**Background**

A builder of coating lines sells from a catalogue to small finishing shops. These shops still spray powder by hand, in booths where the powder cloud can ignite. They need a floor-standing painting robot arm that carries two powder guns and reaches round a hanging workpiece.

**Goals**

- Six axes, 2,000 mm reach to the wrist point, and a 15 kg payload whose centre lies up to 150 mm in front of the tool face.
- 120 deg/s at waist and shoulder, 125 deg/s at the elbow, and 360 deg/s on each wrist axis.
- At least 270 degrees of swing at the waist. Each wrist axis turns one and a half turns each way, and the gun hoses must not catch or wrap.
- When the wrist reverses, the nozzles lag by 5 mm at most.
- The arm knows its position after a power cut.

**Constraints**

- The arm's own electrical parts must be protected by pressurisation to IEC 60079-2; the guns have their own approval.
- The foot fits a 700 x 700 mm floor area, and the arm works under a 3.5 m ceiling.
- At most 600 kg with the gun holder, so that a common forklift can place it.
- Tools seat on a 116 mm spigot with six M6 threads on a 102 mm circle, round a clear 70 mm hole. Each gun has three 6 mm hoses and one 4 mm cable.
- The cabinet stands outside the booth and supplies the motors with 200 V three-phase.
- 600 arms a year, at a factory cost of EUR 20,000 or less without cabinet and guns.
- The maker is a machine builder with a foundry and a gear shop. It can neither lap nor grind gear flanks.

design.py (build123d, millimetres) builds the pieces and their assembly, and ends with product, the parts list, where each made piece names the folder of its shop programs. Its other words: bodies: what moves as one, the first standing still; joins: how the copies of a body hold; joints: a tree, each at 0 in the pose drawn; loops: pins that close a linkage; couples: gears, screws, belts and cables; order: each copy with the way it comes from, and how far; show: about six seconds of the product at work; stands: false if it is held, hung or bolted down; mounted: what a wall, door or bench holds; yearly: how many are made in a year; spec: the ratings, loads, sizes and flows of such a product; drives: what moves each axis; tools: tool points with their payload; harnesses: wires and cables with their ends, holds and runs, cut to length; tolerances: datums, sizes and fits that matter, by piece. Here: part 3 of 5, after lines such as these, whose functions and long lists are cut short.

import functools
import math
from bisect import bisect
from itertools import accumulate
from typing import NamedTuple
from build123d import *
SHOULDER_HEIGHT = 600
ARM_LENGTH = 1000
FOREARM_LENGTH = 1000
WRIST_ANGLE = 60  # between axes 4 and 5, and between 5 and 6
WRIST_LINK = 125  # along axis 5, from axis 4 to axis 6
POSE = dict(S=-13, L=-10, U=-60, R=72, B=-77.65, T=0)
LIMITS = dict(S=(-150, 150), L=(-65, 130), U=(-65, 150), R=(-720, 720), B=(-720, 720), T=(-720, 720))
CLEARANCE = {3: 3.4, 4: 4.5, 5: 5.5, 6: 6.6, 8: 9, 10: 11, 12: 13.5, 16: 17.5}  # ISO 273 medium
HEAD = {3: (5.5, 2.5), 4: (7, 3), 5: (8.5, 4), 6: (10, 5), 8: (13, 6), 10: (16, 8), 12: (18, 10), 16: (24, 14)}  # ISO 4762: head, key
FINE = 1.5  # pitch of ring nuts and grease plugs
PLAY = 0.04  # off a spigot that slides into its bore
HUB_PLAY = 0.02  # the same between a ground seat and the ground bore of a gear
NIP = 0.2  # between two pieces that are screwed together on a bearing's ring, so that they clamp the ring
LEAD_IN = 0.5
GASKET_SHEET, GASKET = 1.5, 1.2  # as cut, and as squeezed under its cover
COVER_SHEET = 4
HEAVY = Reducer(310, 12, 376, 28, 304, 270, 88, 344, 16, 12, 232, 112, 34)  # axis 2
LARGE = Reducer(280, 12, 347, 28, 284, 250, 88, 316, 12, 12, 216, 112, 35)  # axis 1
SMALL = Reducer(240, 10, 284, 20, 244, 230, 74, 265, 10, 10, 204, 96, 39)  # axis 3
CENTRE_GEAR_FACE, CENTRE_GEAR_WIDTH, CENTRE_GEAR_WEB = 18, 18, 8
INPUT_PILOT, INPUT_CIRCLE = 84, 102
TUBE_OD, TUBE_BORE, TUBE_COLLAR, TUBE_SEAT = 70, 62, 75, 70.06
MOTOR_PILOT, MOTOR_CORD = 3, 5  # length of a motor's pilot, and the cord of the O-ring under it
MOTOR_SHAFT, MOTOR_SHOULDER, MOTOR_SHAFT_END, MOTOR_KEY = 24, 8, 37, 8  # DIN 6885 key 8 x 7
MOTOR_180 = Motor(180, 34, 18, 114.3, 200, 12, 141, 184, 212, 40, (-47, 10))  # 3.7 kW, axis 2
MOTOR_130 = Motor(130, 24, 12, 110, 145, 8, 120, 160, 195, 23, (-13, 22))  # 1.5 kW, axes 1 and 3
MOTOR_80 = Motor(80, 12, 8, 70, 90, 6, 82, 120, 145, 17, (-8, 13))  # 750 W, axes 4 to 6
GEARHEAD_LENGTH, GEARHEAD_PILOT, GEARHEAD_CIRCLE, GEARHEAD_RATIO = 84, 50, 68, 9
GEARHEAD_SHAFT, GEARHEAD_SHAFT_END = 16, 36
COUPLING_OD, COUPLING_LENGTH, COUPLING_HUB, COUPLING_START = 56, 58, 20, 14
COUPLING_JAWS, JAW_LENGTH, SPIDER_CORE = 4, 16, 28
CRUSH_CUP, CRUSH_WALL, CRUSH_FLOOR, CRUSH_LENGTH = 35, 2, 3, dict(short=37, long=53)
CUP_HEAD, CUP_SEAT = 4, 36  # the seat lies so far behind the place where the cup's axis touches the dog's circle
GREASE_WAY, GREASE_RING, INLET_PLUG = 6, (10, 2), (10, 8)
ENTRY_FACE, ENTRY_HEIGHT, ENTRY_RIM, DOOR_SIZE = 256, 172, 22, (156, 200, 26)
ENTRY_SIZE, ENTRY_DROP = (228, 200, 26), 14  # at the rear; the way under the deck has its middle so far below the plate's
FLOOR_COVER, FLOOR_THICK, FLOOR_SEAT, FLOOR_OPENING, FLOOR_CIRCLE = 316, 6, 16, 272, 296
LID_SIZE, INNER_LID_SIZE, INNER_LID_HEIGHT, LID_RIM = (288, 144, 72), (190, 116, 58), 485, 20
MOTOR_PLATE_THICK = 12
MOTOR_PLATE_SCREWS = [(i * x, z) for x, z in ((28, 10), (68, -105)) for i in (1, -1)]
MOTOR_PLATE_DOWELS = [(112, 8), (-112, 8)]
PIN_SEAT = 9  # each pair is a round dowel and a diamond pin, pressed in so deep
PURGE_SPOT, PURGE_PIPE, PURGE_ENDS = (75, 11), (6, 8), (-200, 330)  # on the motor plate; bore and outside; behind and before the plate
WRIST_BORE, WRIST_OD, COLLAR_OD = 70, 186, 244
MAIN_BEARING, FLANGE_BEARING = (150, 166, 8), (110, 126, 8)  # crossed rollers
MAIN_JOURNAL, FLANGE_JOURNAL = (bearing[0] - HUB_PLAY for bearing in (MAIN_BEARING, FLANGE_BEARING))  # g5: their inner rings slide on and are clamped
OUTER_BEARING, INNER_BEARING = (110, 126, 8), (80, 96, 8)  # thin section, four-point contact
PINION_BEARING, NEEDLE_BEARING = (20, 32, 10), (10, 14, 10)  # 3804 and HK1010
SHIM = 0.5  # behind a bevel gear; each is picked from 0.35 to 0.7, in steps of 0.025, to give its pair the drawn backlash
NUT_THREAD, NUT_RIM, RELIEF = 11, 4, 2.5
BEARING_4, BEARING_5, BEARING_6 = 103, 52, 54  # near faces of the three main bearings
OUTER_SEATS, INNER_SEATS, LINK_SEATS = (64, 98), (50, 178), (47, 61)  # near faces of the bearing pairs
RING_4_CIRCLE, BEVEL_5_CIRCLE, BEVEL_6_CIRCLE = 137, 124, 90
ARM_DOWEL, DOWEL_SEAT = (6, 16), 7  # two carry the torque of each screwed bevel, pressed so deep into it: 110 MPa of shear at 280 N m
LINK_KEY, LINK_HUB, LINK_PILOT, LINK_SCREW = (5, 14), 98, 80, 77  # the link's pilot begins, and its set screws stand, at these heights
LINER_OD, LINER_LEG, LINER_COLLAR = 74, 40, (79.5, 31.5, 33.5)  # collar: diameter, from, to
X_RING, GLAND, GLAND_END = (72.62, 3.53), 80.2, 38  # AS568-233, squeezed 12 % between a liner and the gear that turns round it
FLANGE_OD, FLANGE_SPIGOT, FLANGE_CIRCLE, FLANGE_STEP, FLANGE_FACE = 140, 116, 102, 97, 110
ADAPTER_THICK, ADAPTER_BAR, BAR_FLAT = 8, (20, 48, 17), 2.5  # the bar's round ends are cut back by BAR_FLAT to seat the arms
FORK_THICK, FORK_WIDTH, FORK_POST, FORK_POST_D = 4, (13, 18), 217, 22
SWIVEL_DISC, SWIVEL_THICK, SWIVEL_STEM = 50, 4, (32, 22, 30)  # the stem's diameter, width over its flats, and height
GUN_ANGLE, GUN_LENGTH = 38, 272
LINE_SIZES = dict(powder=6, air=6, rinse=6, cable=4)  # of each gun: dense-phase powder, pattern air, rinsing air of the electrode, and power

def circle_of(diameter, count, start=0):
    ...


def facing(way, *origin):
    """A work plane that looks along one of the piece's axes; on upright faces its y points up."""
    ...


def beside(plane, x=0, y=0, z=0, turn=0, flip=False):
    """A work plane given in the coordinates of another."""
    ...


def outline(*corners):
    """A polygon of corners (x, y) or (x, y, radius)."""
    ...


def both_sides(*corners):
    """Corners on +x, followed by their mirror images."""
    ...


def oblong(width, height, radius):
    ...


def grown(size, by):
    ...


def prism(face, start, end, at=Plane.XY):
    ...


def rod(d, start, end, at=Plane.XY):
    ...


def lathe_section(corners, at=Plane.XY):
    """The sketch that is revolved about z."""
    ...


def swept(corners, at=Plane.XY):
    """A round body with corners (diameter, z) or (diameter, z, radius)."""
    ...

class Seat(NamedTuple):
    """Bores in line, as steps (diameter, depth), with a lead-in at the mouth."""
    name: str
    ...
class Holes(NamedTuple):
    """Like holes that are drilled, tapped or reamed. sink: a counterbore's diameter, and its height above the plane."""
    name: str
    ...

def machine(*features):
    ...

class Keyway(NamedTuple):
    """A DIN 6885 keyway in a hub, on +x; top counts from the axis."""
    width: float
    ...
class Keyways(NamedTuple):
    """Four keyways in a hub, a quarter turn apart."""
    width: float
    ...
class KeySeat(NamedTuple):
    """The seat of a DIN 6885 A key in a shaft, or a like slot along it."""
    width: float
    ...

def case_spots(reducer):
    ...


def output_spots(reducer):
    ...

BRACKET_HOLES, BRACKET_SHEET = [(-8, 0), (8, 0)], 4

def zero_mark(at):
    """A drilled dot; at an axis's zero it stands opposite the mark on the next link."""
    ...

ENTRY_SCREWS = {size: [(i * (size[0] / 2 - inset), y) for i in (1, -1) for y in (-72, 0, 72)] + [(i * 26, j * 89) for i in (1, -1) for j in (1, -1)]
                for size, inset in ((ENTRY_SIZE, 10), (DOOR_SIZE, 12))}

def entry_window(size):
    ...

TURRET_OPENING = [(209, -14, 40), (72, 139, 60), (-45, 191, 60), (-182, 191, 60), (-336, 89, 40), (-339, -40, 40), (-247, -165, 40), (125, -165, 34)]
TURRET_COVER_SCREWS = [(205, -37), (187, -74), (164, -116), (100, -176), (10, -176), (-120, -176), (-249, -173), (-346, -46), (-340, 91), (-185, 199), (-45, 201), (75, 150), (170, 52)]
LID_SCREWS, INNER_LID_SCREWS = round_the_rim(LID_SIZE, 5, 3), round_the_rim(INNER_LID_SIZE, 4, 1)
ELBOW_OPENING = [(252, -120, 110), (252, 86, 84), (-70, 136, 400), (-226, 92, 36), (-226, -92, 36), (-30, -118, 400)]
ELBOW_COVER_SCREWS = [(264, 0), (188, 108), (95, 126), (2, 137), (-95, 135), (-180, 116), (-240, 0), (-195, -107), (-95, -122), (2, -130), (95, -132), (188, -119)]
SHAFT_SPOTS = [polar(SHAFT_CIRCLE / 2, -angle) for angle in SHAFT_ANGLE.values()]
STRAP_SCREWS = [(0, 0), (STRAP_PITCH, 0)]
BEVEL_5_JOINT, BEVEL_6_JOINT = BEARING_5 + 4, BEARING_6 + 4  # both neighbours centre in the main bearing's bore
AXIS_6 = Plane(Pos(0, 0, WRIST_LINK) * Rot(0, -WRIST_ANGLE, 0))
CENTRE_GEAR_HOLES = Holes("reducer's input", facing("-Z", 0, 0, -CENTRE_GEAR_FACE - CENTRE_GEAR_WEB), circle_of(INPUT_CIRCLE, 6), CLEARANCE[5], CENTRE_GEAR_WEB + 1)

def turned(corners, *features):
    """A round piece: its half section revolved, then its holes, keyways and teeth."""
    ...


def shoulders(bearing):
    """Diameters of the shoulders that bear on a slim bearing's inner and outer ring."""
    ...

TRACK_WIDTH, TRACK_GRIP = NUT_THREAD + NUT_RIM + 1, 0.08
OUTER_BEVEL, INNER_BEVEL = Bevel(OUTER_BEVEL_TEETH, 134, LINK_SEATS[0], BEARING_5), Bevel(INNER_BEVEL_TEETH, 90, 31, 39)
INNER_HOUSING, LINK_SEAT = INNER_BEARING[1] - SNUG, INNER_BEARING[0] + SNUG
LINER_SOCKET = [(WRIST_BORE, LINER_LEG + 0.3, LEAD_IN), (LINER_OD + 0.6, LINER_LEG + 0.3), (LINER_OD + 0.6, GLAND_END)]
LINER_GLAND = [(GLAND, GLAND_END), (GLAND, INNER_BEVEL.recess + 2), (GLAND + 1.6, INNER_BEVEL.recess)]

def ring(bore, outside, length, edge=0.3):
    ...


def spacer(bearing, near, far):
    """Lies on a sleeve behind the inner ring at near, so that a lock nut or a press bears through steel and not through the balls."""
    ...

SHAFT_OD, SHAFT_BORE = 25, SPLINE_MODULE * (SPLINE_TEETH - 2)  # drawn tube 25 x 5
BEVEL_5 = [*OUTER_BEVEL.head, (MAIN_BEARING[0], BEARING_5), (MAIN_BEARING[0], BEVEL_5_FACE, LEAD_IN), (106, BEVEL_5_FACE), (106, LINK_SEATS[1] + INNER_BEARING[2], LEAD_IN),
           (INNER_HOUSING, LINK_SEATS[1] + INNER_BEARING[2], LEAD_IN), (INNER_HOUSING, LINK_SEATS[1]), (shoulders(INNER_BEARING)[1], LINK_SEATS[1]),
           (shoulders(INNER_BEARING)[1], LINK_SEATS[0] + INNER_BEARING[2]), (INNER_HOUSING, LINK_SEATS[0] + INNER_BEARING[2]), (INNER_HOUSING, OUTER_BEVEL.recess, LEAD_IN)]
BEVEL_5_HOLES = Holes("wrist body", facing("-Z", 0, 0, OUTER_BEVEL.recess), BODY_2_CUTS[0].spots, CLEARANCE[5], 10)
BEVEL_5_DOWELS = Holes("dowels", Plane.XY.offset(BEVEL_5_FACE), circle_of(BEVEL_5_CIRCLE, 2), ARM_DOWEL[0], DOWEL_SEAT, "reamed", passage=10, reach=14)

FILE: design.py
LINK = [*INNER_BEVEL.head, (shoulders(INNER_BEARING)[0], INNER_BEVEL.back, 0, 2), (shoulders(INNER_BEARING)[0], LINK_SEATS[0]), (LINK_SEAT, LINK_SEATS[0]),
        (LINK_SEAT, LINK_PILOT - 1), (INNER_BEARING[0] - HUB_PLAY, LINK_PILOT), (INNER_BEARING[0] - HUB_PLAY, WRIST_LINK - GLAND_END, LEAD_IN),
        *[(d, WRIST_LINK - z, *edge) for d, z, *edge in LINER_SOCKET[::-1]], *LINER_SOCKET, *LINER_GLAND]
LINK_BEVEL_END = WRIST_LINK - LINK_SEATS[1] - INNER_BEARING[2]
KEYWAY_RELIEF = [(INNER_BEARING[0] + deep, INNER_BEVEL.back + z) for deep, z in ((0, RELIEF), (5, RELIEF), (5, 0), (0, 0))]
LINK_BEVEL = [*INNER_BEVEL.head, (LINK_HUB, INNER_BEVEL.back, 0, 2), (LINK_HUB, LINK_BEVEL_END - 1, LEAD_IN), (shoulders(INNER_BEARING)[0] + 1, LINK_BEVEL_END - 1),
              (shoulders(INNER_BEARING)[0] + 1, LINK_BEVEL_END), (INNER_BEARING[0], LINK_BEVEL_END, LEAD_IN), *KEYWAY_RELIEF, (INNER_BEARING[0], GLAND_END), *LINER_GLAND]
FLANGE_BEVEL = [*INNER_BEVEL.head[:-1], (INNER_BEVEL.head[-1][0], BEARING_6 - 6), (shoulders(FLANGE_BEARING)[0], BEARING_6 - 6, LEAD_IN), (shoulders(FLANGE_BEARING)[0], BEARING_6 - SHIM),
                (FLANGE_BEARING[0], BEARING_6 - SHIM), (FLANGE_BEARING[0], BEVEL_6_JOINT - 2 * NIP, LEAD_IN), (WRIST_BORE, BEVEL_6_JOINT - 2 * NIP, LEAD_IN), *LINER_SOCKET, *LINER_GLAND]
BEVEL_6_SCREWS = circle_of(BEVEL_6_CIRCLE, 6, 30)
FLANGE_BEVEL_HOLES = Holes("tool flange", Plane.XY.offset(BEVEL_6_JOINT - 2 * NIP), BEVEL_6_SCREWS, 5, 10, "tapped")
FLANGE_BEVEL_DOWELS = Holes("dowels", FLANGE_BEVEL_HOLES.at, circle_of(BEVEL_6_CIRCLE, 2), ARM_DOWEL[0], DOWEL_SEAT, "reamed")
FLANGE_DOWELS = Holes("dowels of the flange bevel", facing("-Z", 0, 0, BEVEL_6_JOINT), FLANGE_BEVEL_DOWELS.spots, ARM_DOWEL[0], 10, "reamed")
FLANGE_BACK, FLANGE_GROOVE = BEARING_6 + FLANGE_BEARING[2] + TRACK_WIDTH, (83, 85.5)
TOOL_FLANGE = [(WRIST_BORE, BEVEL_6_JOINT, LEAD_IN), (FLANGE_JOURNAL, BEVEL_6_JOINT, LEAD_IN), (FLANGE_JOURNAL, FLANGE_BACK), (FLANGE_OD, FLANGE_BACK, 1),
               (FLANGE_OD, FLANGE_GROOVE[0]), *[(FLANGE_OD - 2, z) for z in FLANGE_GROOVE], (FLANGE_OD, FLANGE_GROOVE[1]),
               (FLANGE_OD, FLANGE_STEP, 0, 3), (FLANGE_SPIGOT, FLANGE_STEP), (FLANGE_SPIGOT, FLANGE_FACE, LEAD_IN), (WRIST_BORE, FLANGE_FACE, 1)]
TOOL_SCREWS, TOOL_DOWELS = circle_of(FLANGE_CIRCLE, 6), circle_of(FLANGE_CIRCLE, 2, 15)
TOOL_FLANGE_CUTS = [Holes("flange bevel", Plane.XY.offset(BEVEL_6_JOINT + 32), BEVEL_6_SCREWS, CLEARANCE[5], 33, sink=(9.5, 21)),
                    Holes("tool", Plane.XY.offset(FLANGE_FACE), TOOL_SCREWS, 6, 12, "tapped"), Holes("tool dowels", Plane.XY.offset(FLANGE_FACE), TOOL_DOWELS, 5, 10, "reamed")]
TOOL_MARK = zero_mark(facing("+X", FLANGE_OD / 2, 0, FLANGE_GROOVE[1] + 4))


def between_keys(diameter, z):
    return [Plane(Rot(0, 0, angle) * facing("+X", diameter / 2, 0, z).location) for angle in (45, 135, 225, 315)]


# Four keys carry the torque from the link to its bevel: 130 MPa at 280 N m if three of them bear. They clock the bevel while it still slides on the pilot.
# It is pressed home, with sealing compound, on the inner rings and their spacer; the cones of four set screws, 0.3 off their dimples, and its own tooth force keep it there
LINK_KEYS = [KeySeat(*LINK_KEY, INNER_BEARING[0] / 2 - 3, WRIST_LINK - LINK_BEVEL_END + LINK_KEY[1] / 2 + 0.5, side) for side in ("+X", "+Y", "-X", "-Y")]
LINK_KEYWAYS = Keyways(LINK_KEY[0], INNER_BEARING[0] / 2 + 2.3, INNER_BEVEL.back + RELIEF / 2, LINK_BEVEL_END)

LINK_DIMPLES = [Holes("dimple", at, [(0, 0)], 4, 1.2, point=118) for at in between_keys(INNER_BEARING[0], LINK_SCREW - 0.3)]
LINK_BEVEL_HOLES = [Holes("set screw", at, [(0, 0)], 5, 11, "tapped", point=118) for at in between_keys(LINK_HUB, WRIST_LINK - LINK_SCREW)]
LINK_SPACER = spacer(INNER_BEARING, *LINK_SEATS)


def make_bevel_gear_5():
    return turned(BEVEL_5, BEVEL_5_HOLES, BEVEL_5_DOWELS, OUTER_BEVEL)


def make_middle_link():
    return turned(LINK, *LINK_KEYS, *LINK_DIMPLES, INNER_BEVEL)


def make_link_spacer():
    return turned(LINK_SPACER)


def make_link_bevel():
    return turned(LINK_BEVEL, LINK_KEYWAYS, *LINK_BEVEL_HOLES, INNER_BEVEL)


def make_flange_bevel():
    return turned(FLANGE_BEVEL, FLANGE_BEVEL_HOLES, FLANGE_BEVEL_DOWELS, INNER_BEVEL)


def make_tool_flange():
    return turned(TOOL_FLANGE, *TOOL_FLANGE_CUTS, FLANGE_DOWELS, TOOL_MARK)


MITRE = Plane(Rot(0, -WRIST_ANGLE / 2, 0))
LINER_LEGS = [Location(), Rot(0, -WRIST_ANGLE, 0) * Rot(180, 0, 0)]
LINER_TIP = -24
LINER_BORE = [(WRIST_BORE + 1.2, LINER_LEG), (WRIST_BORE, LINER_TIP)]  # half a degree of draft, inside and out
LINER_OUTSIDE = [(LINER_OD, LINER_TIP), (LINER_OD + 1.2, LINER_COLLAR[1], 0, 1), *[(LINER_COLLAR[0], z) for z in LINER_COLLAR[1:]], (LINER_OD + 0.1, LINER_COLLAR[2]), (LINER_OD - 0.1, LINER_LEG, LEAD_IN)]


def mitred(corners):
    with BuildPart() as leg:
        revolve(lathe_section(corners), Axis.Z)
        split(bisect_by=MITRE, keep=Keep.TOP)
    return leg.part


def make_liner_half():
    """Two are hot-plate welded to an elbow. It floats on an X-ring in each gear of a bevel pair, and so shuts their grease off from the hose way;
    its bend keeps it from turning."""
    return mitred([*LINER_OUTSIDE, *LINER_BORE])


# ================================================================ plates, covers and gaskets
class Blank(NamedTuple):
    """A flat piece: its outline, thickness, round holes as (diameter, spots), and windows."""
    shape: Face
    thick: float
    holes: list
    windows: list = []


def plate(blank, *features):
    with BuildPart() as piece:
        with BuildSketch():
            add(blank.shape)
            for d, spots in blank.holes:
                with Locations(*spots):
                    Circle(d / 2, mode=Mode.SUBTRACT)
            for window in blank.windows:
                add(window, mode=Mode.SUBTRACT)
        extrude(amount=blank.thick)
        for feature in features:
            machine(feature)
    return piece.part


def disc(diameter):
    return Face(Wire.make_circle(diameter / 2))


def seam_gasket(opening, screws):
    """A band along the rim of a housing, with an ear round each screw."""
    with BuildSketch() as band:
        add(outline(*opening))
        offset(amount=9)
        with Locations(*screws):
            Circle(8)
    return Blank(band.face(), GASKET_SHEET, [(CLEARANCE[6], screws)], [outline(*opening)])


ARM_COVER = Blank(oblong(*LID_SIZE), COVER_SHEET, [(CLEARANCE[6], LID_SCREWS)])
INNER_COVER = Blank(oblong(*INNER_LID_SIZE), COVER_SHEET, [(CLEARANCE[6], INNER_LID_SCREWS)])
ENTRY_BLANK, DOOR = (Blank(oblong(*size), COVER_SHEET, [(CLEARANCE[6], ENTRY_SCREWS[size])]) for size in (ENTRY_SIZE, DOOR_SIZE))
# The power sockets stand upright at the two sides, so their levers swing up and down into free air and leave 25 round the encoder plug's nut
MAIN_SOCKET, POWER_SOCKET, ENCODER_SOCKET, AIR_UNIONS = (68, -ENTRY_DROP), (-68, -ENTRY_DROP), (0, 26), [(0, -20), (0, -56)]
SOCKET_SCREWS, SOCKET_WIDTH = [(i * 16, j * 51.5) for i in (1, -1) for j in (1, -1)], 57  # size 16B; the width is over the pivots of the levers
ENTRY_PLATE = ENTRY_BLANK._replace(windows=[Pos(*place) * oblong(35, 86, 3) for place in (MAIN_SOCKET, POWER_SOCKET)])  # heavy-duty connectors, size 16B
ENTRY_PLATE_CUTS = [*[Holes("power socket", Plane((*place, COVER_SHEET)), SOCKET_SCREWS, 4, COVER_SHEET + 2, "tapped") for place in (MAIN_SOCKET, POWER_SOCKET)],
                    Holes("encoder socket", Plane.XY.offset(COVER_SHEET), [ENCODER_SOCKET], 20, COVER_SHEET + 3, "tapped", fine=FINE),
                    Holes("air unions", Plane.XY.offset(COVER_SHEET), AIR_UNIONS, 16, COVER_SHEET + 3, "tapped", fine=1)]
FLOOR_PLATE = Blank(disc(FLOOR_COVER), FLOOR_THICK, [(CLEARANCE[6], circle_of(FLOOR_CIRCLE, 10))])
BOARD_SIZE, BOARD_THICK, BOARD_PLACE, STANDOFF = (124, 72, 3), 1.6, (0, -12), 12
BOARD_HOLES = [(i * 57, j * 31) for i in (1, 0, -1) for j in (1, -1)]
CELL_PLACE, SWITCH_PLACE, SWITCH_HEIGHT, STANDOFF_HOLE = (18, -13), (0, -16), 44, 5.4
HOLDER_HOLE, HOLDER_SPOTS = 2.64, [(-23.25, 6), (23.25, -6)]  # Keystone 2460, for the encoders' 3.6 V cell of size AA
BOARD_SEAT = beside(Plane.XY, *BOARD_PLACE, -STANDOFF, turn=90, flip=True)  # on the inside of its door
STANDOFF_HOLES = Holes("stand-offs", BOARD_SEAT.offset(-STANDOFF), BOARD_HOLES, STANDOFF_HOLE, COVER_SHEET + 1)
SWITCH_HOLE = Holes("pressure switch", Plane.XY.offset(COVER_SHEET), [SWITCH_PLACE], 10, COVER_SHEET + 2, "tapped", fine=1)
ARM_GASKET = ARM_COVER._replace(thick=GASKET_SHEET, windows=[oblong(*grown(LID_SIZE, -LID_RIM))])
INNER_GASKET = INNER_COVER._replace(thick=GASKET_SHEET, windows=[oblong(*grown(INNER_LID_SIZE, -LID_RIM))])
ENTRY_GASKET = ENTRY_BLANK._replace(thick=GASKET_SHEET, windows=[entry_window(ENTRY_SIZE)])
DOOR_GASKET = DOOR._replace(thick=GASKET_SHEET, windows=[entry_window(DOOR_SIZE)])
FLOOR_GASKET = FLOOR_PLATE._replace(thick=GASKET_SHEET, windows=[disc(FLOOR_OPENING)])
TURRET_GASKET, ELBOW_GASKET = seam_gasket(TURRET_OPENING, TURRET_COVER_SCREWS), seam_gasket(ELBOW_OPENING, ELBOW_COVER_SCREWS)
OUTER_SHIM, INNER_SHIM = (Blank(disc(shoulders(bearing)[0]), SHIM, [(bearing[0] + 0.4, [(0, 0)])]) for bearing in (OUTER_BEARING, INNER_BEARING))


def make_outer_shim():
    return plate(OUTER_SHIM)


def make_inner_shim():
    return plate(INNER_SHIM)


def make_arm_cover():
    return plate(ARM_COVER)


def make_inner_cover():
    return plate(INNER_COVER)


def make_battery_door():
    return plate(DOOR, STANDOFF_HOLES)


def make_switch_door():
    return plate(DOOR, SWITCH_HOLE)


def make_entry_plate():
    return plate(ENTRY_PLATE, *ENTRY_PLATE_CUTS)


def make_floor_cover():
    return plate(FLOOR_PLATE)


def make_arm_gasket():
    return plate(ARM_GASKET)


def make_inner_gasket():
    return plate(INNER_GASKET)


def make_entry_gasket():
    return plate(ENTRY_GASKET)


def make_door_gasket():
    return plate(DOOR_GASKET)


def make_floor_gasket():
    return plate(FLOOR_GASKET)


def make_turret_gasket():
    return plate(TURRET_GASKET)


def make_elbow_gasket():
    return plate(ELBOW_GASKET)


def make_battery_board():
    """Joins the six encoders to their socket and carries the cell that keeps their count, behind its current limiters."""
    return plate(Blank(oblong(*BOARD_SIZE), BOARD_THICK, [(3.2, BOARD_HOLES), (HOLDER_HOLE, [(CELL_PLACE[0] + x, CELL_PLACE[1] + y) for x, y in HOLDER_SPOTS])]))


MOTOR_PLATE = Blank(outline(*both_sides((48, -129, 10), (123, -74, 10), (123, 20, 10))), MOTOR_PLATE_THICK, [(GEARHEAD_PILOT - 4, SHAFT_SPOTS)])
GEARHEAD_SCREWS = [(x + dx, z + dz) for x, z in SHAFT_SPOTS for dx, dz in circle_of(GEARHEAD_CIRCLE, 4, 45)]
MOTOR_PLATE_CUTS = [Holes("forearm", Plane.XY.offset(MOTOR_PLATE_THICK), MOTOR_PLATE_SCREWS, CLEARANCE[6], MOTOR_PLATE_THICK + 0.5),
                    Holes("gearheads", Plane.XY.offset(5.5), GEARHEAD_SCREWS, CLEARANCE[6], 6, sink=(11, 7.5)),
                    Holes("dowels", Plane.XY.offset(MOTOR_PLATE_THICK), MOTOR_PLATE_DOWELS, 6, MOTOR_PLATE_THICK + 0.5, "reamed"),
                    Holes("purge pipe", Plane.XY.offset(MOTOR_PLATE_THICK), [PURGE_SPOT], PURGE_PIPE[1] + 0.1, MOTOR_PLATE_THICK + 0.5),
                    Seat("gearhead pilots", Plane.XY.offset(MOTOR_PLATE_THICK), [(GEARHEAD_PILOT, MOTOR_PLATE_THICK + 0.5)], SHAFT_SPOTS, (GEARHEAD_PILOT,))]


def make_motor_plate():
    return plate(MOTOR_PLATE, *MOTOR_PLATE_CUTS)


def make_purge_pipe():
    """Takes the purge air to the far end of the forearm, from where it sweeps back past the wrist motors."""
    with BuildPart() as pipe:
        with BuildSketch(Plane.XY.offset(PURGE_ENDS[0])):
            Circle(PURGE_PIPE[1] / 2)
            Circle(PURGE_PIPE[0] / 2, mode=Mode.SUBTRACT)
        extrude(amount=PURGE_ENDS[1] - PURGE_ENDS[0])
    return pipe.part


BRACKET_WIDTH, BRACKET_TOE, BRACKET_FACE, BRACKET_BEND = 30, 9, 20, 4
BRACKET_HEIGHTS, BRACKET_NOTCH, TIE_BELOW_TOP = dict(long=150, short=52), (12, 8, 2), 9
BRACKET_SLOT, SLOT_BELOW_TOP = (10, 6, 2), 19


def tie_bracket(height):
    """A bent strip; a tie lies in its two notches, or goes through its slot and over the top."""
    inside = BRACKET_FACE - BRACKET_SHEET
    with BuildPart() as bracket:
        with BuildSketch(Plane.YZ):
            add(outline((-BRACKET_TOE, 0), (BRACKET_FACE, 0, BRACKET_BEND + BRACKET_SHEET), (BRACKET_FACE, height), (inside, height),
                        (inside, BRACKET_SHEET, BRACKET_BEND), (-BRACKET_TOE, BRACKET_SHEET)))
        extrude(amount=BRACKET_WIDTH / 2, both=True)
        with BuildSketch(Plane.XZ):
            with Locations(*[(side * BRACKET_WIDTH / 2, height - TIE_BELOW_TOP) for side in (1, -1)]):
                RectangleRounded(*BRACKET_NOTCH)
            with Locations((0, height - SLOT_BELOW_TOP)):
                RectangleRounded(*BRACKET_SLOT)
        extrude(amount=-2 * BRACKET_FACE, mode=Mode.SUBTRACT)
        with Locations(*BRACKET_HOLES):
            Hole(CLEARANCE[5] / 2)
    return bracket.part


def make_long_tie_bracket():
    return tie_bracket(BRACKET_HEIGHTS["long"])


def make_short_tie_bracket():
    return tie_bracket(BRACKET_HEIGHTS["short"])


# ================================================================ gun fork and hose clamp
ADAPTER_FACE = FLANGE_FACE + ADAPTER_THICK
ADAPTER = [(0, FLANGE_FACE - 3), (WRIST_BORE - 0.1, FLANGE_FACE - 3, LEAD_IN), (WRIST_BORE - 0.1, FLANGE_FACE), (FLANGE_SPIGOT, FLANGE_FACE, LEAD_IN), (FLANGE_SPIGOT, ADAPTER_FACE, 1)]
FORK_SCREWS = [(0, ADAPTER_FACE + z) for z in (4.5, 12.5)]
LINE_WINDOW, LINE_WAY = Pos(-24, 0) * oblong(27, 30, 13), (-23, 0)  # behind the bar, where the guns' lines leave the wrist's bore
ADAPTER_CUTS = [Holes("tool flange", Plane.XY.offset(ADAPTER_FACE - 4), TOOL_SCREWS, CLEARANCE[6], 4.5, sink=(11, 5)),
                Holes("dowels", Plane.XY.offset(ADAPTER_FACE), TOOL_DOWELS, 5, ADAPTER_THICK + 0.5, "reamed"),
                Holes("openings beside the bar", Plane.XY.offset(ADAPTER_FACE), [(0, 44), (0, -44)], 16, ADAPTER_THICK + 0.5),
                *[Holes("fork arm", facing(way, 0, side * ADAPTER_BAR[1] / 2, 0), FORK_SCREWS, 4, 10, "tapped", point=118) for way, side in (("+Y", 1), ("-Y", -1))]]


def flatted(shape, across):
    """An outline with two flats, so far apart along y."""
    with BuildSketch() as cut:
        add(shape)
        Rectangle(2 * across, across, mode=Mode.INTERSECT)
    return cut.face()


BAR_OUTLINE = flatted(oblong(ADAPTER_BAR[0], ADAPTER_BAR[1] + 2 * BAR_FLAT, ADAPTER_BAR[0] / 2), ADAPTER_BAR[1])


def make_tool_adapter():
    with BuildPart() as adapter:
        revolve(lathe_section([*ADAPTER, (0, ADAPTER_FACE)]), Axis.Z)
        extrude(Plane.XY.offset(ADAPTER_FACE) * BAR_OUTLINE, ADAPTER_BAR[2])
        extrude(Plane.XY.offset(ADAPTER_FACE) * LINE_WINDOW, -2 * ADAPTER_THICK, mode=Mode.SUBTRACT)
        machine(*ADAPTER_CUTS)
    return adapter.part


def fork_outline():
    """A slim arm that ends in the lower disc of a gun's swivel."""
    with BuildSketch() as arm:
        add(outline(*both_sides((FORK_WIDTH[0] / 2, ADAPTER_FACE + 0.5, 1), (FORK_WIDTH[1] / 2, FORK_POST))))
        with Locations((0, FORK_POST)):
            Circle(SWIVEL_DISC / 2)
        fillet(arm.vertices().filter_by_position(Axis.Y, FORK_POST - SWIVEL_DISC / 2, FORK_POST - 1), 10)
    return arm.face()


FORK_ARM = Blank(fork_outline(), FORK_THICK, [])
GUN_SCREWS, POST_SPIGOT, FORK_EARTH = [(-8, 0), (8, 0)], (10, FORK_THICK + 3), (0, FORK_POST - 40)
FORK_FACE = Plane.XY.offset(FORK_THICK)
FORK_ARM_CUTS = [Holes("adapter", FORK_FACE, FORK_SCREWS, CLEARANCE[4], FORK_THICK + 1), Holes("post", FORK_FACE, [(0, FORK_POST)], POST_SPIGOT[0], FORK_THICK + 1),
                 Holes("earth screw", FORK_FACE, [FORK_EARTH], 5, FORK_THICK + 2, "tapped")]
POST_ENDS = (-POST_SPIGOT[1], ADAPTER_BAR[1] + POST_SPIGOT[1])
POST = [(0, POST_ENDS[0]), (POST_SPIGOT[0] - 0.1, POST_ENDS[0], LEAD_IN), (POST_SPIGOT[0] - 0.1, 0), (FORK_POST_D, 0, LEAD_IN), (FORK_POST_D, ADAPTER_BAR[1], LEAD_IN),
        (POST_SPIGOT[0] - 0.1, ADAPTER_BAR[1]), (POST_SPIGOT[0] - 0.1, POST_ENDS[1], LEAD_IN), (0, POST_ENDS[1])]
POST_CUTS = [Holes("gun swivel", at, [(0, 0)], 6, 19, "tapped") for at in (facing("-Z", 0, 0, POST_ENDS[0]), Plane.XY.offset(POST_ENDS[1]))]
SWIVEL_TOP, GUN_HEIGHT = SWIVEL_THICK + SWIVEL_STEM[2], SWIVEL_THICK + SWIVEL_STEM[2] / 2
SWIVEL = [(0, 0), (SWIVEL_DISC, 0, LEAD_IN), (SWIVEL_DISC, SWIVEL_THICK, LEAD_IN)]
STEM_OUTLINE = flatted(disc(SWIVEL_STEM[0]), SWIVEL_STEM[1])
SWIVEL_CUTS = [Holes("clamping screw", Plane.XY.offset(SWIVEL_TOP - 6), [(0, 0)], CLEARANCE[6], SWIVEL_TOP - 5.5, sink=(11, 7)),
               Holes("spigot of the post", facing("-Z", 0, 0, 0), [(0, 0)], POST_SPIGOT[0], 4, point=180),
               Holes("gun", facing("+Y", 0, SWIVEL_STEM[1] / 2, GUN_HEIGHT), GUN_SCREWS, CLEARANCE[4], SWIVEL_STEM[1] + 0.5)]


def make_fork_arm():
    return plate(FORK_ARM, *FORK_ARM_CUTS)


def make_fork_post():
    return turned(POST, *POST_CUTS)


def make_gun_swivel():
    """It turns on the post's spigot to aim its gun. One M6 screw then squeezes its disc on the arm's, and holds 15 N m against the gun's 0.8."""
    with BuildPart() as swivel:
        revolve(lathe_section([*SWIVEL, (0, SWIVEL_THICK)]), Axis.Z)
        extrude(Plane.XY.offset(SWIVEL_THICK) * STEM_OUTLINE, SWIVEL_STEM[2])
        machine(*SWIVEL_CUTS)
    return swivel.part


GROMMET = Blank(LINE_WINDOW, ADAPTER_THICK, [(18.6, [LINE_WAY])])  # 0.3 under the bundle


def make_line_grommet():
    """Rubber, bonded in the adapter's window. It grips the lines, so that their twist doesn't reach the guns, and keeps powder out of the wrist."""
    return plate(GROMMET)


class Eye(NamedTuple):
    """A ring that stands on the strap. Its axis is x, and its lug lies toward the screw's y."""
    place: Location
    height: float
    bore: float
    wall: float
    width: float
    screw: float

    @property
    def at(self):
        return facing("+X", 0, 0, self.height)


CLAMP_STRAP, EYE_LUG, CLAMP_SLIT = 6, 18, 2
CLAMP = Eye(Pos(122, 2, CLAMP_STRAP) * Rot(0, 0, 20), 24, 37, 5, 14, -29)
LEFT_TIE = Eye(Pos(-98, -25, CLAMP_STRAP) * Rot(0, 0, 15), 30, 29, 5, 10, 26)
STRAP = Blank(outline((-112, -13, 3), (-11, -12, 30), (104, -10, 6), (123, -36, 4), (144, -30, 4), (126, 16, 4), (-11, 12, 30), (-112, 8, 3)), CLAMP_STRAP,
              [(CLEARANCE[6], STRAP_SCREWS)])  # under the hoses
STRAP_HOLES = Holes("eyes", Plane.XY.offset(CLAMP_STRAP), [tuple((eye.place * Pos(0, eye.screw)).position)[:2] for eye in (CLAMP, LEFT_TIE)], 5, CLAMP_STRAP + 2, "tapped")
INSERT = [(LEFT_TIE.bore, -CLAMP.width / 2, 0, 3), (CLAMP.bore, -CLAMP.width / 2, 0.3), (CLAMP.bore, CLAMP.width / 2, 0.3), (LEFT_TIE.bore, CLAMP.width / 2, 0, 3)]


def make_clamp_strap():
    return plate(STRAP, STRAP_HOLES)


def eye_blank(eye):
    with BuildPart() as blank:
        with BuildSketch(eye.at):
            Circle(eye.bore / 2 + eye.wall)
            with Locations((0.75 * eye.screw, EYE_LUG / 2 - eye.height)):
                RectangleRounded(28, EYE_LUG, 1)
        extrude(amount=eye.width / 2, both=True)
        with Locations((0, eye.screw)):
            Hole(CLEARANCE[5] / 2)
    return blank.part


def make_hose_clamp():
    """A slit eye beside the forearm; the screw that holds it on its strap draws it shut on its insert."""
    with BuildPart() as clamp:
        add(eye_blank(CLAMP))
        with Locations(CLAMP.at):
            Hole(CLAMP.bore / 2)
        with Locations((0, CLAMP.screw, 2 * EYE_LUG / 3)):
            Box(CLAMP.width, CLAMP.bore, CLAMP_SLIT, mode=Mode.SUBTRACT)
    return clamp.part


def make_clamp_insert():
    """An acetal bush, through which the elbow draws the length of line that it needs."""
    return turned(INSERT)


def make_hose_tie():
    """Gathers the lines at the forearm's left, and lets them slide and turn."""
    with BuildPart() as ring:
        add(eye_blank(LEFT_TIE))
        with Locations(LEFT_TIE.at):
            Hole(LEFT_TIE.bore / 2)
        fillet(ring.edges(Select.LAST).filter_by(GeomType.CIRCLE), LEFT_TIE.wall - 1.5)
    return ring.part


# ================================================================ bought parts
@functools.cache
def cap_screw(d, length):
    """ISO 4762."""
    with BuildPart() as screw:
        revolve(lathe_section([(0, -length), (d, -length, 0.1 * d), (d, 0), (HEAD[d][0], 0), (HEAD[d][0], d, 0.1 * d), (0, d)]), Axis.Z)
        with BuildSketch(Plane.XY.offset(d)):
            RegularPolygon(HEAD[d][1] / 2, 6, major_radius=False)
        extrude(amount=-0.55 * d, mode=Mode.SUBTRACT)
    return screw.part


def socket_plug(corners, key, top):
    with BuildPart() as plug:
        revolve(lathe_section(corners), Axis.Z)
        with BuildSketch(Plane.XY.offset(top)):
            RegularPolygon(key / 2, 6, major_radius=False)
        extrude(amount=-key, mode=Mode.SUBTRACT)
    return plug.part


def make_grease_plug():
    """DIN 908 M12 x 1.5."""
    return socket_plug([(0, -12), (12, -12, 0.8), (12, 0), (17, 0), (17, 3, LEAD_IN), (0, 3)], 6, 3)


def set_screw(d, length):
    """ISO 4026."""
    return socket_plug([(0, -length), (d, -length, 0.1 * d), (d, 0, 0.06 * d), (0, 0)], d / 2, 0)


def make_cone_screw():
    """ISO 4027 M5 x 10."""
    return socket_plug([(0, -10), (5, -10, 1.9), (5, 0, 0.3), (0, 0)], 2.5, 0)


def dowel(d, length):
    """ISO 2338."""
    return turned([(0, 0), (d, 0, 0.4), (d, length, 0.4), (0, length)])


def diamond_pin(d, length):
    """Its head is relieved to two lands across the line to its round partner, so the distance of their holes may scatter."""
    with BuildPart() as pin:
        add(dowel(d - 0.01, length))
        extrude(outline(*both_sides((0.15 * d, -d / 2), (0.4 * d, 0), (0.15 * d, d / 2))), length, mode=Mode.INTERSECT)
        add(dowel(d + 0.03, PIN_SEAT))
    return pin.part


def parallel_key(width, length):
    """DIN 6885 A."""
    return plate(Blank(oblong(length, width, width / 2), width, []))


def make_inlet_plug():
    """DIN 906 M10 x 1; without its taper."""
    return set_screw(*INLET_PLUG)


def make_cup_head():
    """A tube plug as it sits, with its three ribs pressed into the bore."""
    bore = CRUSH_CUP - 2 * CRUSH_WALL
    ribs = [corner for z in (-3, -6, -9) for corner in ((bore - 2, z + 1), (bore + 0.08, z + 1), (bore + 0.08, z), (bore - 2, z))]
    return turned([(0, CUP_HEAD), (CRUSH_CUP, CUP_HEAD, 0, 2), (CRUSH_CUP, 0), (bore - 2, 0), *ribs, (bore - 2, -11), (bore - 5, -11), (bore - 5, 0), (0, 0)])


WASHERS = {"Washer M5": (5.3, 10, 1), "Washer M6": (6.4, 12, 1.6), "Washer M12": (13, 24, 2.5), "Pinion washer": (6.6, 32, 3),
           "Earth lock washer": (5.3, 10, 0.6), "Plug ring": (12.2, 16, 1.5)}  # bore, outside, thickness


def washer(name):
    return turned(ring(*WASHERS[name], 0.1))


@functools.cache
def race(size, outer):
    """The outer ring of a rolling bearing (bore, outside, width), or the inner one with its row of rollers or balls."""
    bore, outside, width = size
    low, high = bore + 0.35 * (outside - bore), outside - 0.35 * (outside - bore)
    track = [(high, 0.75 * width), (high + 0.35 * width, width / 2), (high, 0.25 * width)]
    if outer:
        return turned([(outside, 0, 0.3), (outside, width, 0.3), (high, width), *track, (high, 0)])
    return turned([(bore, 0, 0.3), (bore, width, 0.3), (low, width), (low, 0.75 * width), *[(d - PLAY, z) for d, z in track], (low, 0.25 * width), (low, 0)])


def make_needle_bearing():
    return turned(ring(NEEDLE_BEARING[0] + PLAY, *NEEDLE_BEARING[1:]))


@functools.cache
def lip_seal(size):
    """A rotary shaft seal (shaft, bore, width); the air side lies on z = 0."""
    shaft, bore, width = size
    shape = [(0.25, 0), (1, 0), (1, 1), (0.75, 1), (0.75, 0.3), (0.4, 0.3), (0.4, 0.95), (0.23, 0.95), (0, 0.75), (0, 0.68), (0.25, 0.3)]
    return turned([(shaft + a * (bore - shaft), b * width) for a, b in shape])


def twin_lip_seal(size):
    """A slim seal (shaft, bore, width) with a dust lip on z = 0 and a grease lip behind it."""
    shaft, bore, width = size
    shape = [(0, 0), (0.12, 0), (0.4, 0.25), (0.6, 0.25), (0.6, 0), (1, 0), (1, 1), (0.6, 1), (0.6, 0.6), (0.4, 0.6), (0.12, 0.95), (0, 0.95), (0, 0.85), (0.3, 0.43), (0, 0.1)]
    return turned([(shaft + a * (bore - shaft), b * width) for a, b in shape])


def make_x_ring():
    """As it sits on a liner, with its middle on z = 0."""
    cord = X_RING[1]
    with BuildPart() as seal:
        with BuildSketch(Plane.XZ):
            with Locations(((LINER_OD + GLAND) / 4, 0)):
                RectangleRounded(cord, cord, 0.2 * cord)
                with PolarLocations(0.7 * cord, 4):
                    Circle(0.32 * cord, mode=Mode.SUBTRACT)
        revolve(axis=Axis.Z)
    return seal.part


O_RINGS = {**{f"{size} O ring": (r.spigot - 5, 3) for size, r in (("Heavy", HEAVY), ("Large", LARGE), ("Small", SMALL))},
           "Shoulder motor O ring": (104, MOTOR_CORD), "Arm motor O ring": (100, MOTOR_CORD), "Grease O ring": GREASE_RING}  # bore, cord


def o_ring(name):
    bore, cord = O_RINGS[name]
    with BuildPart() as seal:
        Torus((bore + cord) / 2, cord / 2)
    return seal.part


def output_holes(reducer):
    return Holes("output", Plane.XY.offset(reducer.face), output_spots(reducer), 12, 24, "tapped")


INPUT_HOLES = Holes("centre gear", facing("-Z", 0, 0, -CENTRE_GEAR_FACE), CENTRE_GEAR_HOLES.spots, 5, 10, "tapped")


def reducer_case(r):
    groove = -r.spigot_length / 2
    corners = [(r.spigot - PLAY, -r.spigot_length, 1), (r.spigot - PLAY, groove - 2), (r.spigot - 5, groove - 2), (r.spigot - 5, groove + 2), (r.spigot - PLAY, groove + 2),
               (r.spigot - PLAY, 0), (r.flange, 0, 1), (r.flange, r.flange_length, 1), (r.case, r.flange_length), (r.case, r.face - 8, 1), (r.carrier + PLAY, r.face - 8),
               (r.carrier + PLAY, 36), (r.carrier - 24, 36), (r.carrier - 24, 12), (r.carrier - 12, 12), (r.carrier - 12, -r.spigot_length)]
    return turned(corners, Holes("case", Plane.XY.offset(r.flange_length), case_spots(r), CLEARANCE[r.case_thread], r.flange_length + 1))


def reducer_output(r):
    corners = [(r.carrier - PLAY, r.face, LEAD_IN), (r.carrier - PLAY, 36 + PLAY), (r.carrier - 25, 36 + PLAY), (r.carrier - 25, 12 - PLAY), (r.carrier - 12.1, 12 - PLAY),
               (r.carrier - 12.1, -8), (116.1, -8), (116.1, 10), (127, 10), (127, 20), (116.1, 20), (116.1, 30), (TUBE_OD, 30), (TUBE_OD, r.face - 5, LEAD_IN),
               (TUBE_COLLAR + 1, r.face - 5), (TUBE_COLLAR + 1, r.face)]
    return turned(corners, output_holes(r), Holes("grease way", Plane.XY.offset(r.face), [(0, r.output_circle / 2)], GREASE_WAY, r.face + 9))


@functools.cache
def make_reducer_input():
    end = -CENTRE_GEAR_FACE - 6
    return turned([(76, end), (INPUT_PILOT - PLAY, end, LEAD_IN), (INPUT_PILOT - PLAY, -CENTRE_GEAR_FACE), (116, -CENTRE_GEAR_FACE), (116, 10 + PLAY), (126, 10 + PLAY),
                   (126, 20 - PLAY), (116, 20 - PLAY), (116, 29), (76, 29)], INPUT_HOLES)


def motor_sockets(motor):
    """Mouths of the power and the encoder socket on the back of a motor."""
    return [(*place, -motor.encoder - 12) for place in (motor.socket_place, (-motor.square / 10, -motor.square / 6))]


def motor_stator(m):
    journal, flat = m.square / 5, m.circle / 2 - HEAD[m.thread][0] / 2 - 3
    with BuildPart() as stator:
        extrude(oblong(m.square, m.square, m.corner), -m.flange)
        with BuildSketch():
            Rectangle(m.square - 2, m.square - 2)
            Rectangle(2 * flat, 2 * flat, rotation=45, mode=Mode.INTERSECT)
        extrude(amount=-m.stator)
        revolve(lathe_section([(0, 0), (m.pilot - PLAY, 0), (m.pilot - PLAY, MOTOR_PILOT, LEAD_IN), (0, MOTOR_PILOT)]), Axis.Z)
        add([rod(0.5 * m.square + 1, 12 - m.stator, -18), rod(journal + 6 + PLAY, -m.stator, 4)], mode=Mode.SUBTRACT)
        machine(Holes("flange", Plane.XY, circle_of(m.circle, 4, 45), CLEARANCE[m.thread], m.flange + 1))
    return stator.part


ROTOR_END_HOLE = Holes("pinion screw", Plane.XY.offset(MOTOR_SHAFT_END), [(0, 0)], 6, 16, "tapped")


def motor_rotor(m):
    journal, core = m.square / 5 + 6, 0.5 * m.square
    end, length = (19 - 0.02, 32) if m is MOTOR_80 else (MOTOR_SHAFT - 0.02, MOTOR_SHAFT_END)
    with BuildPart() as rotor:
        revolve(lathe_section([(0, length), (end, length, LEAD_IN), (end, MOTOR_SHOULDER), (journal, MOTOR_SHOULDER), (journal, -18 - PLAY), (core, -18 - PLAY),
                               (core, 12 + PLAY - m.stator), (journal, 12 + PLAY - m.stator), (journal, -m.stator - 8), (core + 10, -m.stator - 8), (core + 10, -m.stator - 13),
                               (12, -m.stator - 13), (12, -m.brake - 6), (core, -m.brake - 6), (core, -m.brake - 8), (0, -m.brake - 8)]), Axis.Z)  # with brake disc and code disc
        if m is MOTOR_80:
            add(KeySeat(6 - PLAY, 20, 6, 20).solids())
        else:
            add(prism(oblong(24, MOTOR_KEY - PLAY, 3.9), 0, 7, KeySeat(MOTOR_KEY, 24, MOTOR_SHAFT / 2 - 4, 23).at))
            machine(ROTOR_END_HOLE)
    return rotor.part


def motor_brake(m):
    outside = m.circle - HEAD[m.thread][0] - 8
    return turned([(outside, -m.stator), (outside, -m.brake, 2), (13, -m.brake), (13, -m.stator - 13.2), (0.5 * m.square + 12, -m.stator - 13.2),
                   (0.5 * m.square + 12, -m.stator - 7.8), (m.square / 5 + 8, -m.stator - 7.8), (m.square / 5 + 8, -m.stator)])

def motor_encoder(m):
    outside = 0.8 * m.square
    with BuildPart() as encoder:
        revolve(lathe_section([(outside, -m.brake), (outside, -m.encoder, 0, 4), (0, -m.encoder), (0, -m.brake - 10), (outside - 12, -m.brake - 10), (outside - 12, -m.brake)]), Axis.Z)
        power, signals = motor_sockets(m)
        add(rod(m.socket, 0, 13, Plane(power)))
        add(rod(m.socket - 3, 0, 1.5, Plane(power)), mode=Mode.SUBTRACT)
        with Locations(signals):
            Box(24, 18, 13, align=(Align.CENTER, Align.CENTER, Align.MIN))
            Box(20, 14, 1.5, align=(Align.CENTER, Align.CENTER, Align.MIN), mode=Mode.SUBTRACT)
    return encoder.part


GEARHEAD_CUTS = [Holes("motor plate", Plane.XY, circle_of(GEARHEAD_CIRCLE, 4, 45), 6, 13, "tapped"),
                 Holes("motor", facing("-Z", 0, 0, -GEARHEAD_LENGTH), circle_of(MOTOR_80.circle, 4, 45), MOTOR_80.thread, 14, "tapped")]


def make_gearhead_case():
    with BuildPart() as case:
        extrude(Plane.XY.offset(-GEARHEAD_LENGTH) * oblong(MOTOR_80.square, MOTOR_80.square, MOTOR_80.corner), 24)
        add([rod(MOTOR_80.square - 1, -70, 0), rod(GEARHEAD_PILOT - PLAY, 0, 4)])
        add(swept([(0, 5), (20 + PLAY, 5), (20 + PLAY, -22), (57, -22), (57, -46), (30 + PLAY, -46), (30 + PLAY, -52), (41, -52), (41, -60), (30 + PLAY, -60),
                   (30 + PLAY, 4 - GEARHEAD_LENGTH), (MOTOR_80.pilot, 4 - GEARHEAD_LENGTH), (MOTOR_80.pilot, -GEARHEAD_LENGTH), (0, -GEARHEAD_LENGTH)]), mode=Mode.SUBTRACT)
        machine(*GEARHEAD_CUTS)
    return case.part


def make_gearhead_output():
    end, d = GEARHEAD_SHAFT_END, GEARHEAD_SHAFT
    with BuildPart() as output:
        revolve(lathe_section([(0, end), (d, end, 1), (d, MOTOR_SHOULDER), (20, MOTOR_SHOULDER), (20, -22 - PLAY), (56, -22 - PLAY), (56, PLAY - 46), (0, PLAY - 46)]), Axis.Z)
        add(KeySeat(5, 20, d / 2 - 3, COUPLING_START + COUPLING_HUB / 2).solids())
    return output.part


def coupling_jaws(start, end, angle):
    """The jaws of one hub, the first at an angle. The lobes of the spider, between them and the other hub's, are as wide."""
    half = 45 / COUPLING_JAWS
    with BuildPart() as jaw:
        revolve(Rot(0, 0, -half) * lathe_section([(SPIDER_CORE, start), (COUPLING_OD, start), (COUPLING_OD, end, 1), (SPIDER_CORE, end, 2)]), Axis.Z, 2 * half)
    return [Rot(0, 0, angle + 360 * k / COUPLING_JAWS) * jaw.part for k in range(COUPLING_JAWS)]


def coupling_hub(bore, *features):
    """A slit hub with its jaws. The screw that draws it shut, and the lead-ins on the flanks of the jaws, are left out."""
    with BuildPart() as hub:
        revolve(lathe_section([(bore, 0, LEAD_IN), (COUPLING_OD, 0, 1), (COUPLING_OD, COUPLING_HUB), (bore, COUPLING_HUB)]), Axis.Z)
        add(coupling_jaws(COUPLING_HUB, COUPLING_HUB + JAW_LENGTH, 90 / COUPLING_JAWS))
        with Locations((-COUPLING_OD / 4, 0, COUPLING_HUB / 2)):
            Box(COUPLING_OD / 2, 2, COUPLING_HUB, mode=Mode.SUBTRACT)
        for feature in features:
            machine(feature)
    return hub.part


def make_gearhead_coupling_hub():
    return coupling_hub(GEARHEAD_SHAFT, Keyway(5, GEARHEAD_SHAFT / 2 + 2.3, 0, COUPLING_HUB))


def make_shaft_coupling_hub():
    return coupling_hub(SHAFT_OD)


def make_coupling_spider():
    """As it sits, preloaded between the jaws; as thick as over its pips."""
    width = COUPLING_LENGTH - 2 * COUPLING_HUB
    with BuildPart() as spider:
        revolve(lathe_section(ring(GEARHEAD_SHAFT + 4, COUPLING_OD - 1, width, 1)), Axis.Z)
        for way in (1, -1):
            add(coupling_jaws(0, width + 2, way * 90 / COUPLING_JAWS), mode=Mode.SUBTRACT)
    return spider.part


def make_gearhead_input():
    mouth = MOTOR_SHOULDER - GEARHEAD_LENGTH
    return turned([(0, -46.5), (30, -46.5), (30, -52 - PLAY), (40, -52 - PLAY), (40, PLAY - 60), (30, PLAY - 60), (30, mouth), (19, mouth), (19, mouth + 25), (0, mouth + 25)],
                  Keyway(6, 12.3, mouth, mouth + 24))


def make_power_socket():
    """Bulkhead housing of a heavy-duty connector, size 16B. Its two locking levers stand as when they hold the hood's pegs, and are one with it."""
    with BuildPart() as lever:
        extrude(Plane.YZ * outline((22, 8, 5), (38, 8, 5), (52, 30), (70, 36, 2), (70, 46, 2), (22, 42, 5)), SOCKET_WIDTH / 2 - 2, both=True)
        add(prism(oblong(45, 120, 3), 0, 50), mode=Mode.SUBTRACT)
        add(prism(Pos(24, 35) * oblong(20, 6, 3), -SOCKET_WIDTH, SOCKET_WIDTH, Plane.YZ), mode=Mode.SUBTRACT)
        add(rod(7, -SOCKET_WIDTH / 2, SOCKET_WIDTH / 2, facing("+X", 0, 30, 15)))
    with BuildPart() as socket:
        extrude(oblong(43, 113, 4), 4)
        add([prism(oblong(41, 93, 5), 0, 28), prism(oblong(34, 84, 3), -16, 0), lever.part, Rot(0, 0, 180) * lever.part])
        add([prism(oblong(35, 86, 2), 10, 29), prism(oblong(31, 81, 2), -17, -15)], mode=Mode.SUBTRACT)
        machine(Holes("flange", Plane.XY.offset(4), SOCKET_SCREWS, CLEARANCE[4], 5))
    return socket.part


def bulkhead(thread, key, inside, outside, bore):
    with BuildPart() as fitting:
        with BuildSketch():
            RegularPolygon(key / 2, 6, major_radius=False)
        extrude(amount=6)
        add([rod(thread, -7, 0), rod(thread - 2, -inside, 0), rod(key - 4, 0, outside)])
        add(rod(bore, -inside, outside), mode=Mode.SUBTRACT)
    return fitting.part


def make_encoder_socket():
    with BuildPart() as socket:
        add(bulkhead(20, 27, 16, 26, 16))
        add(rod(17, -15, 12))  # contact insert
    return socket.part


def make_air_union():
    return bulkhead(16, 19, 20, 20, 8)


UNION_LENGTH, UNION_SOCKET = 36, 16


def make_pressure_switch():
    """Its stem passes through its door, and is open to the booth."""
    with BuildPart() as switch:
        add(bulkhead(10, 19, 8, 12, 3))
        revolve(lathe_section([(0, 10), (46, 10, 0, 3), (46, 22, 0, 3), (28, 22), (28, SWITCH_HEIGHT, 1), (0, SWITCH_HEIGHT)]), Axis.Z)
    return switch.part


def make_purge_union():
    bore, pipe = PURGE_PIPE
    return turned([(pipe, 0), (14, 0, 1), (14, UNION_LENGTH, 1), (bore, UNION_LENGTH), (bore, UNION_SOCKET), (pipe, UNION_SOCKET)])


def make_earth_screw():
    return cap_screw(5, 8)


def make_standoff():
    """Blind, and clinched flush into the door, so no air passes it; without its hexagon head."""
    return turned([(0, -COVER_SHEET), (STANDOFF_HOLE, -COVER_SHEET), (STANDOFF_HOLE, STANDOFF, 0.3), (3, STANDOFF), (3, STANDOFF - 7), (0, STANDOFF - 7)])


GUN_BACK, GUN_BARREL, GUN_CAP, GUN_NOZZLE = SWIVEL_STEM[1] / 2, 36, 156, 244
GUN_HOLES = Holes("swivel", facing("-Z", 0, 0, GUN_BACK), GUN_SCREWS, 4, 10, "tapped")
GUN_PORTS = {use: (x, y, GUN_BACK - 4) for use, (x, y) in dict(powder=(-20, -0.5), air=(-21.5, -10), cable=(-27.5, 8), rinse=(-30, -4.5)).items()}
GUN_EARTH = (14, 0, GUN_BACK + 8)


def make_gun_body():
    with BuildPart() as gun:
        with BuildSketch(Plane.XY.offset(GUN_BACK)):
            with Locations((-10, 0)):
                RectangleRounded(48, 29, 3)
        extrude(amount=GUN_BARREL - GUN_BACK)
        add([rod(8 if use == "cable" else LINE_SIZES[use], 0, 5, Plane(port)) for use, port in GUN_PORTS.items()])  # an M8 socket and three hose nipples
        machine(GUN_HOLES)
    return gun.part


def make_gun_barrel():
    return turned([(9, GUN_BARREL), (40, GUN_BARREL, 0, 5), (42, GUN_BARREL + 50, 0, 200), (35, GUN_CAP - 30, 0, 200), (35, GUN_CAP), (9, GUN_CAP)])


def make_gun_cap():
    return turned([(9, GUN_CAP), (37, GUN_CAP, 1), (37, GUN_NOZZLE - 28, 0, 40), (24, GUN_NOZZLE, 0, 2), (9, GUN_NOZZLE)])


def make_gun_nozzle():
    with BuildPart() as nozzle:
        revolve(lathe_section([(0, GUN_NOZZLE), (21, GUN_NOZZLE), (21, GUN_LENGTH, 0, 9), (0, GUN_LENGTH)]), Axis.Z)
        add(rod(9, GUN_NOZZLE, GUN_LENGTH - 6), mode=Mode.SUBTRACT)
        with Locations((0, 0, GUN_LENGTH)):
            Box(2, 24, 16, mode=Mode.SUBTRACT)  # fan slot
    return nozzle.part


# ================================================================ where the links stand
TURRET = Rot(0, 0, POSE["S"])
ARM = TURRET * Pos(0, 0, SHOULDER_HEIGHT) * Rot(POSE["L"], 0, 0)
FORE = ARM * Pos(0, 0, ARM_LENGTH) * Rot(-POSE["U"], 0, 0)
WRIST = FORE * Pos(0, -FOREARM_LENGTH, 0) * Rot(90, 0, 0)
BODY_1 = WRIST * Rot(0, 0, POSE["R"]) * Rot(0, WRIST_ANGLE, 0)
BODY_2 = BODY_1 * Rot(0, 0, POSE["B"])
TIP = BODY_2 * AXIS_6.location
TOOL = TIP * Rot(0, 0, POSE["T"])


def behind_wrist(angle=0):
    """Coordinates of the pieces on axis 4, turned by an angle."""
    return WRIST * Rot(0, 0, angle) * OVER


def along(frame, *way):
    """A direction of a frame, its z if none is given, in the product's coordinates."""
    return list((frame * Pos(*(way or (0, 0, 1)))).position - frame.position)


def spot(frame, *point):
    return list((frame * Pos(*(point or (0, 0, 0)))).position)


def up(z):
    return Pos(0, 0, z)


# ================================================================ building it up
OVER = Rot(180, 0, 0)
PLACES, MOTOR_AT, BODIES, JOINS, JOINTS, COUPLES, LOOPS, DRIVES, GROUPS = {}, {}, {"base": []}, [], [], [], [], [], []


def copy_of(name, link, at):
    PLACES.setdefault(name, []).append(at)
    BODIES.setdefault(link, []).append(f"{name}-{len(PLACES[name])}")
    return BODIES[link][-1]


def hinge(name, on, moves, frame):
    span = {"range": [limit - POSE[name] for limit in LIMITS[name]]} if name in LIMITS else {}
    JOINTS.append({"name": name, "type": "hinge", "on": on, "moves": moves, "at": spot(frame), "axis": along(frame), **span})


def couple(follows, drive, ratio, *between, **kind):
    COUPLES.append({"follows": follows, "drive": drive, "ratio": ratio, "between": list(between), **kind})


class Bench:
    """A sub-assembly. Each piece comes in along the z of the frame "way", or of its own."""
    # Cap screws are of class 12.9, the zinc plated ones of the gun fork 8.8. They, the set screws and the seal nuts go in with anaerobic compound, which locks them and seals the threads that pass a wall;
    # metal joint faces get a liquid gasket. Neither is drawn

    def __init__(self, name):
        self.name, self.steps = name, []

    def step(self, copies, way, travel):
        route = {"path": travel} if isinstance(travel, list) else {"from": along(way), "travel": travel}
        self.steps.append({"put": copies, **(route if self.steps else {})})

    def put(self, name, link, at, way=None, travel=260, press=None):
        self.step([label := copy_of(name, link, at)], way or at, travel)
        if press:
            JOINS.append([label, press, "press"])
        return label

    def unit(self, name, parts, way, travel=260):
        """A bought unit, as {part: (link, place)}."""
        self.step(labels := [copy_of(f"{name} {part}", *where) for part, where in parts.items()], way, travel)
        return labels

    def bearing(self, name, at, way, shaft, housing):
        """shaft, housing: the link; and, for a ring that isn't clamped between two faces, the copy on which it is a press fit."""
        rings = self.unit(name, {"inner ring": (shaft[0], at), "outer ring": (housing[0], at)}, way)
        JOINS.extend([label, seat, "press"] for label, (_, *seats) in zip(rings, (shaft, housing)) for seat in seats)

    def washers(self, name, link, at, spots=((0, 0),), travel=30):
        self.step([copy_of(name, link, at * Pos(x, y)) for x, y in spots], at, travel)
        return at * up(WASHERS[name][2])

    def plug(self, link, at, travel):
        self.put("Grease plug", link, self.washers("Plug ring", link, at, travel=travel), travel=travel)

    def earth(self, link, at, travel):
        self.put("Earth screw", link, self.washers("Earth lock washer", link, at, travel=travel) * up(0.8), travel=travel)  # over a ring terminal

    def inlet(self, link, frame, holes):
        """The plug of a grease inlet, and the O-ring between its drilling and the reducer."""
        self.put("Inlet plug", link, frame * holes[0].at.location * up(-4.5), travel=40)
        self.put("Grease O ring", link, frame * holes[2].at.location * up(0.4 * GREASE_RING[1]), travel=100)

    def screws(self, d, length, link, at, spots=((0, 0),), travel=None, name="Screw"):
        self.step([copy_of(f"{name} M{d}x{length}", link, at * Pos(x, y)) for x, y in spots], at, travel or length + 20)

    def dowels(self, link, frame, holes, seat):
        for x, y in holes.spots:
            self.put("Arm dowel", link, frame * holes.at.location * Pos(x, y, -holes.depth), travel=40, press=seat)

    def bracket(self, kind, link, at, travel):
        self.put(f"{kind} tie bracket", link, at, travel=travel)
        self.screws(5, 10, link, at * up(BRACKET_SHEET), BRACKET_HOLES, travel)

    def mount(self, other, way, travel=260):
        GROUPS.append({"group": other.name, "steps": other.steps})
        self.step([f"@{other.name}"], way, travel)

    def cover(self, name, gasket, link, at, spots, length=16):
        self.put(gasket, link, at, travel=60)
        self.put(name, link, at * up(GASKET), travel=60)
        self.screws(6, length, link, at * up(GASKET + COVER_SHEET), spots)


MOTORS = {"Shoulder motor": MOTOR_180, "Arm motor": MOTOR_130, "Wrist motor": MOTOR_80}
REDUCERS = {"Heavy": (HEAVY, "Large", "Long"), "Large": (LARGE, "Large", "Long"), "Small": (SMALL, "Small", "Short")}  # with centre gear and cable tube


def servo(bench, name, link, axis, at, turn=0):
    MOTOR_AT[axis] = at
    parts = {"stator": (link, at), "rotor": (f"{axis} rotor", at * Rot(0, 0, turn)), "brake": (link, at), "encoder": (link, at)}
    return bench.unit(name, parts, at * OVER, 60)
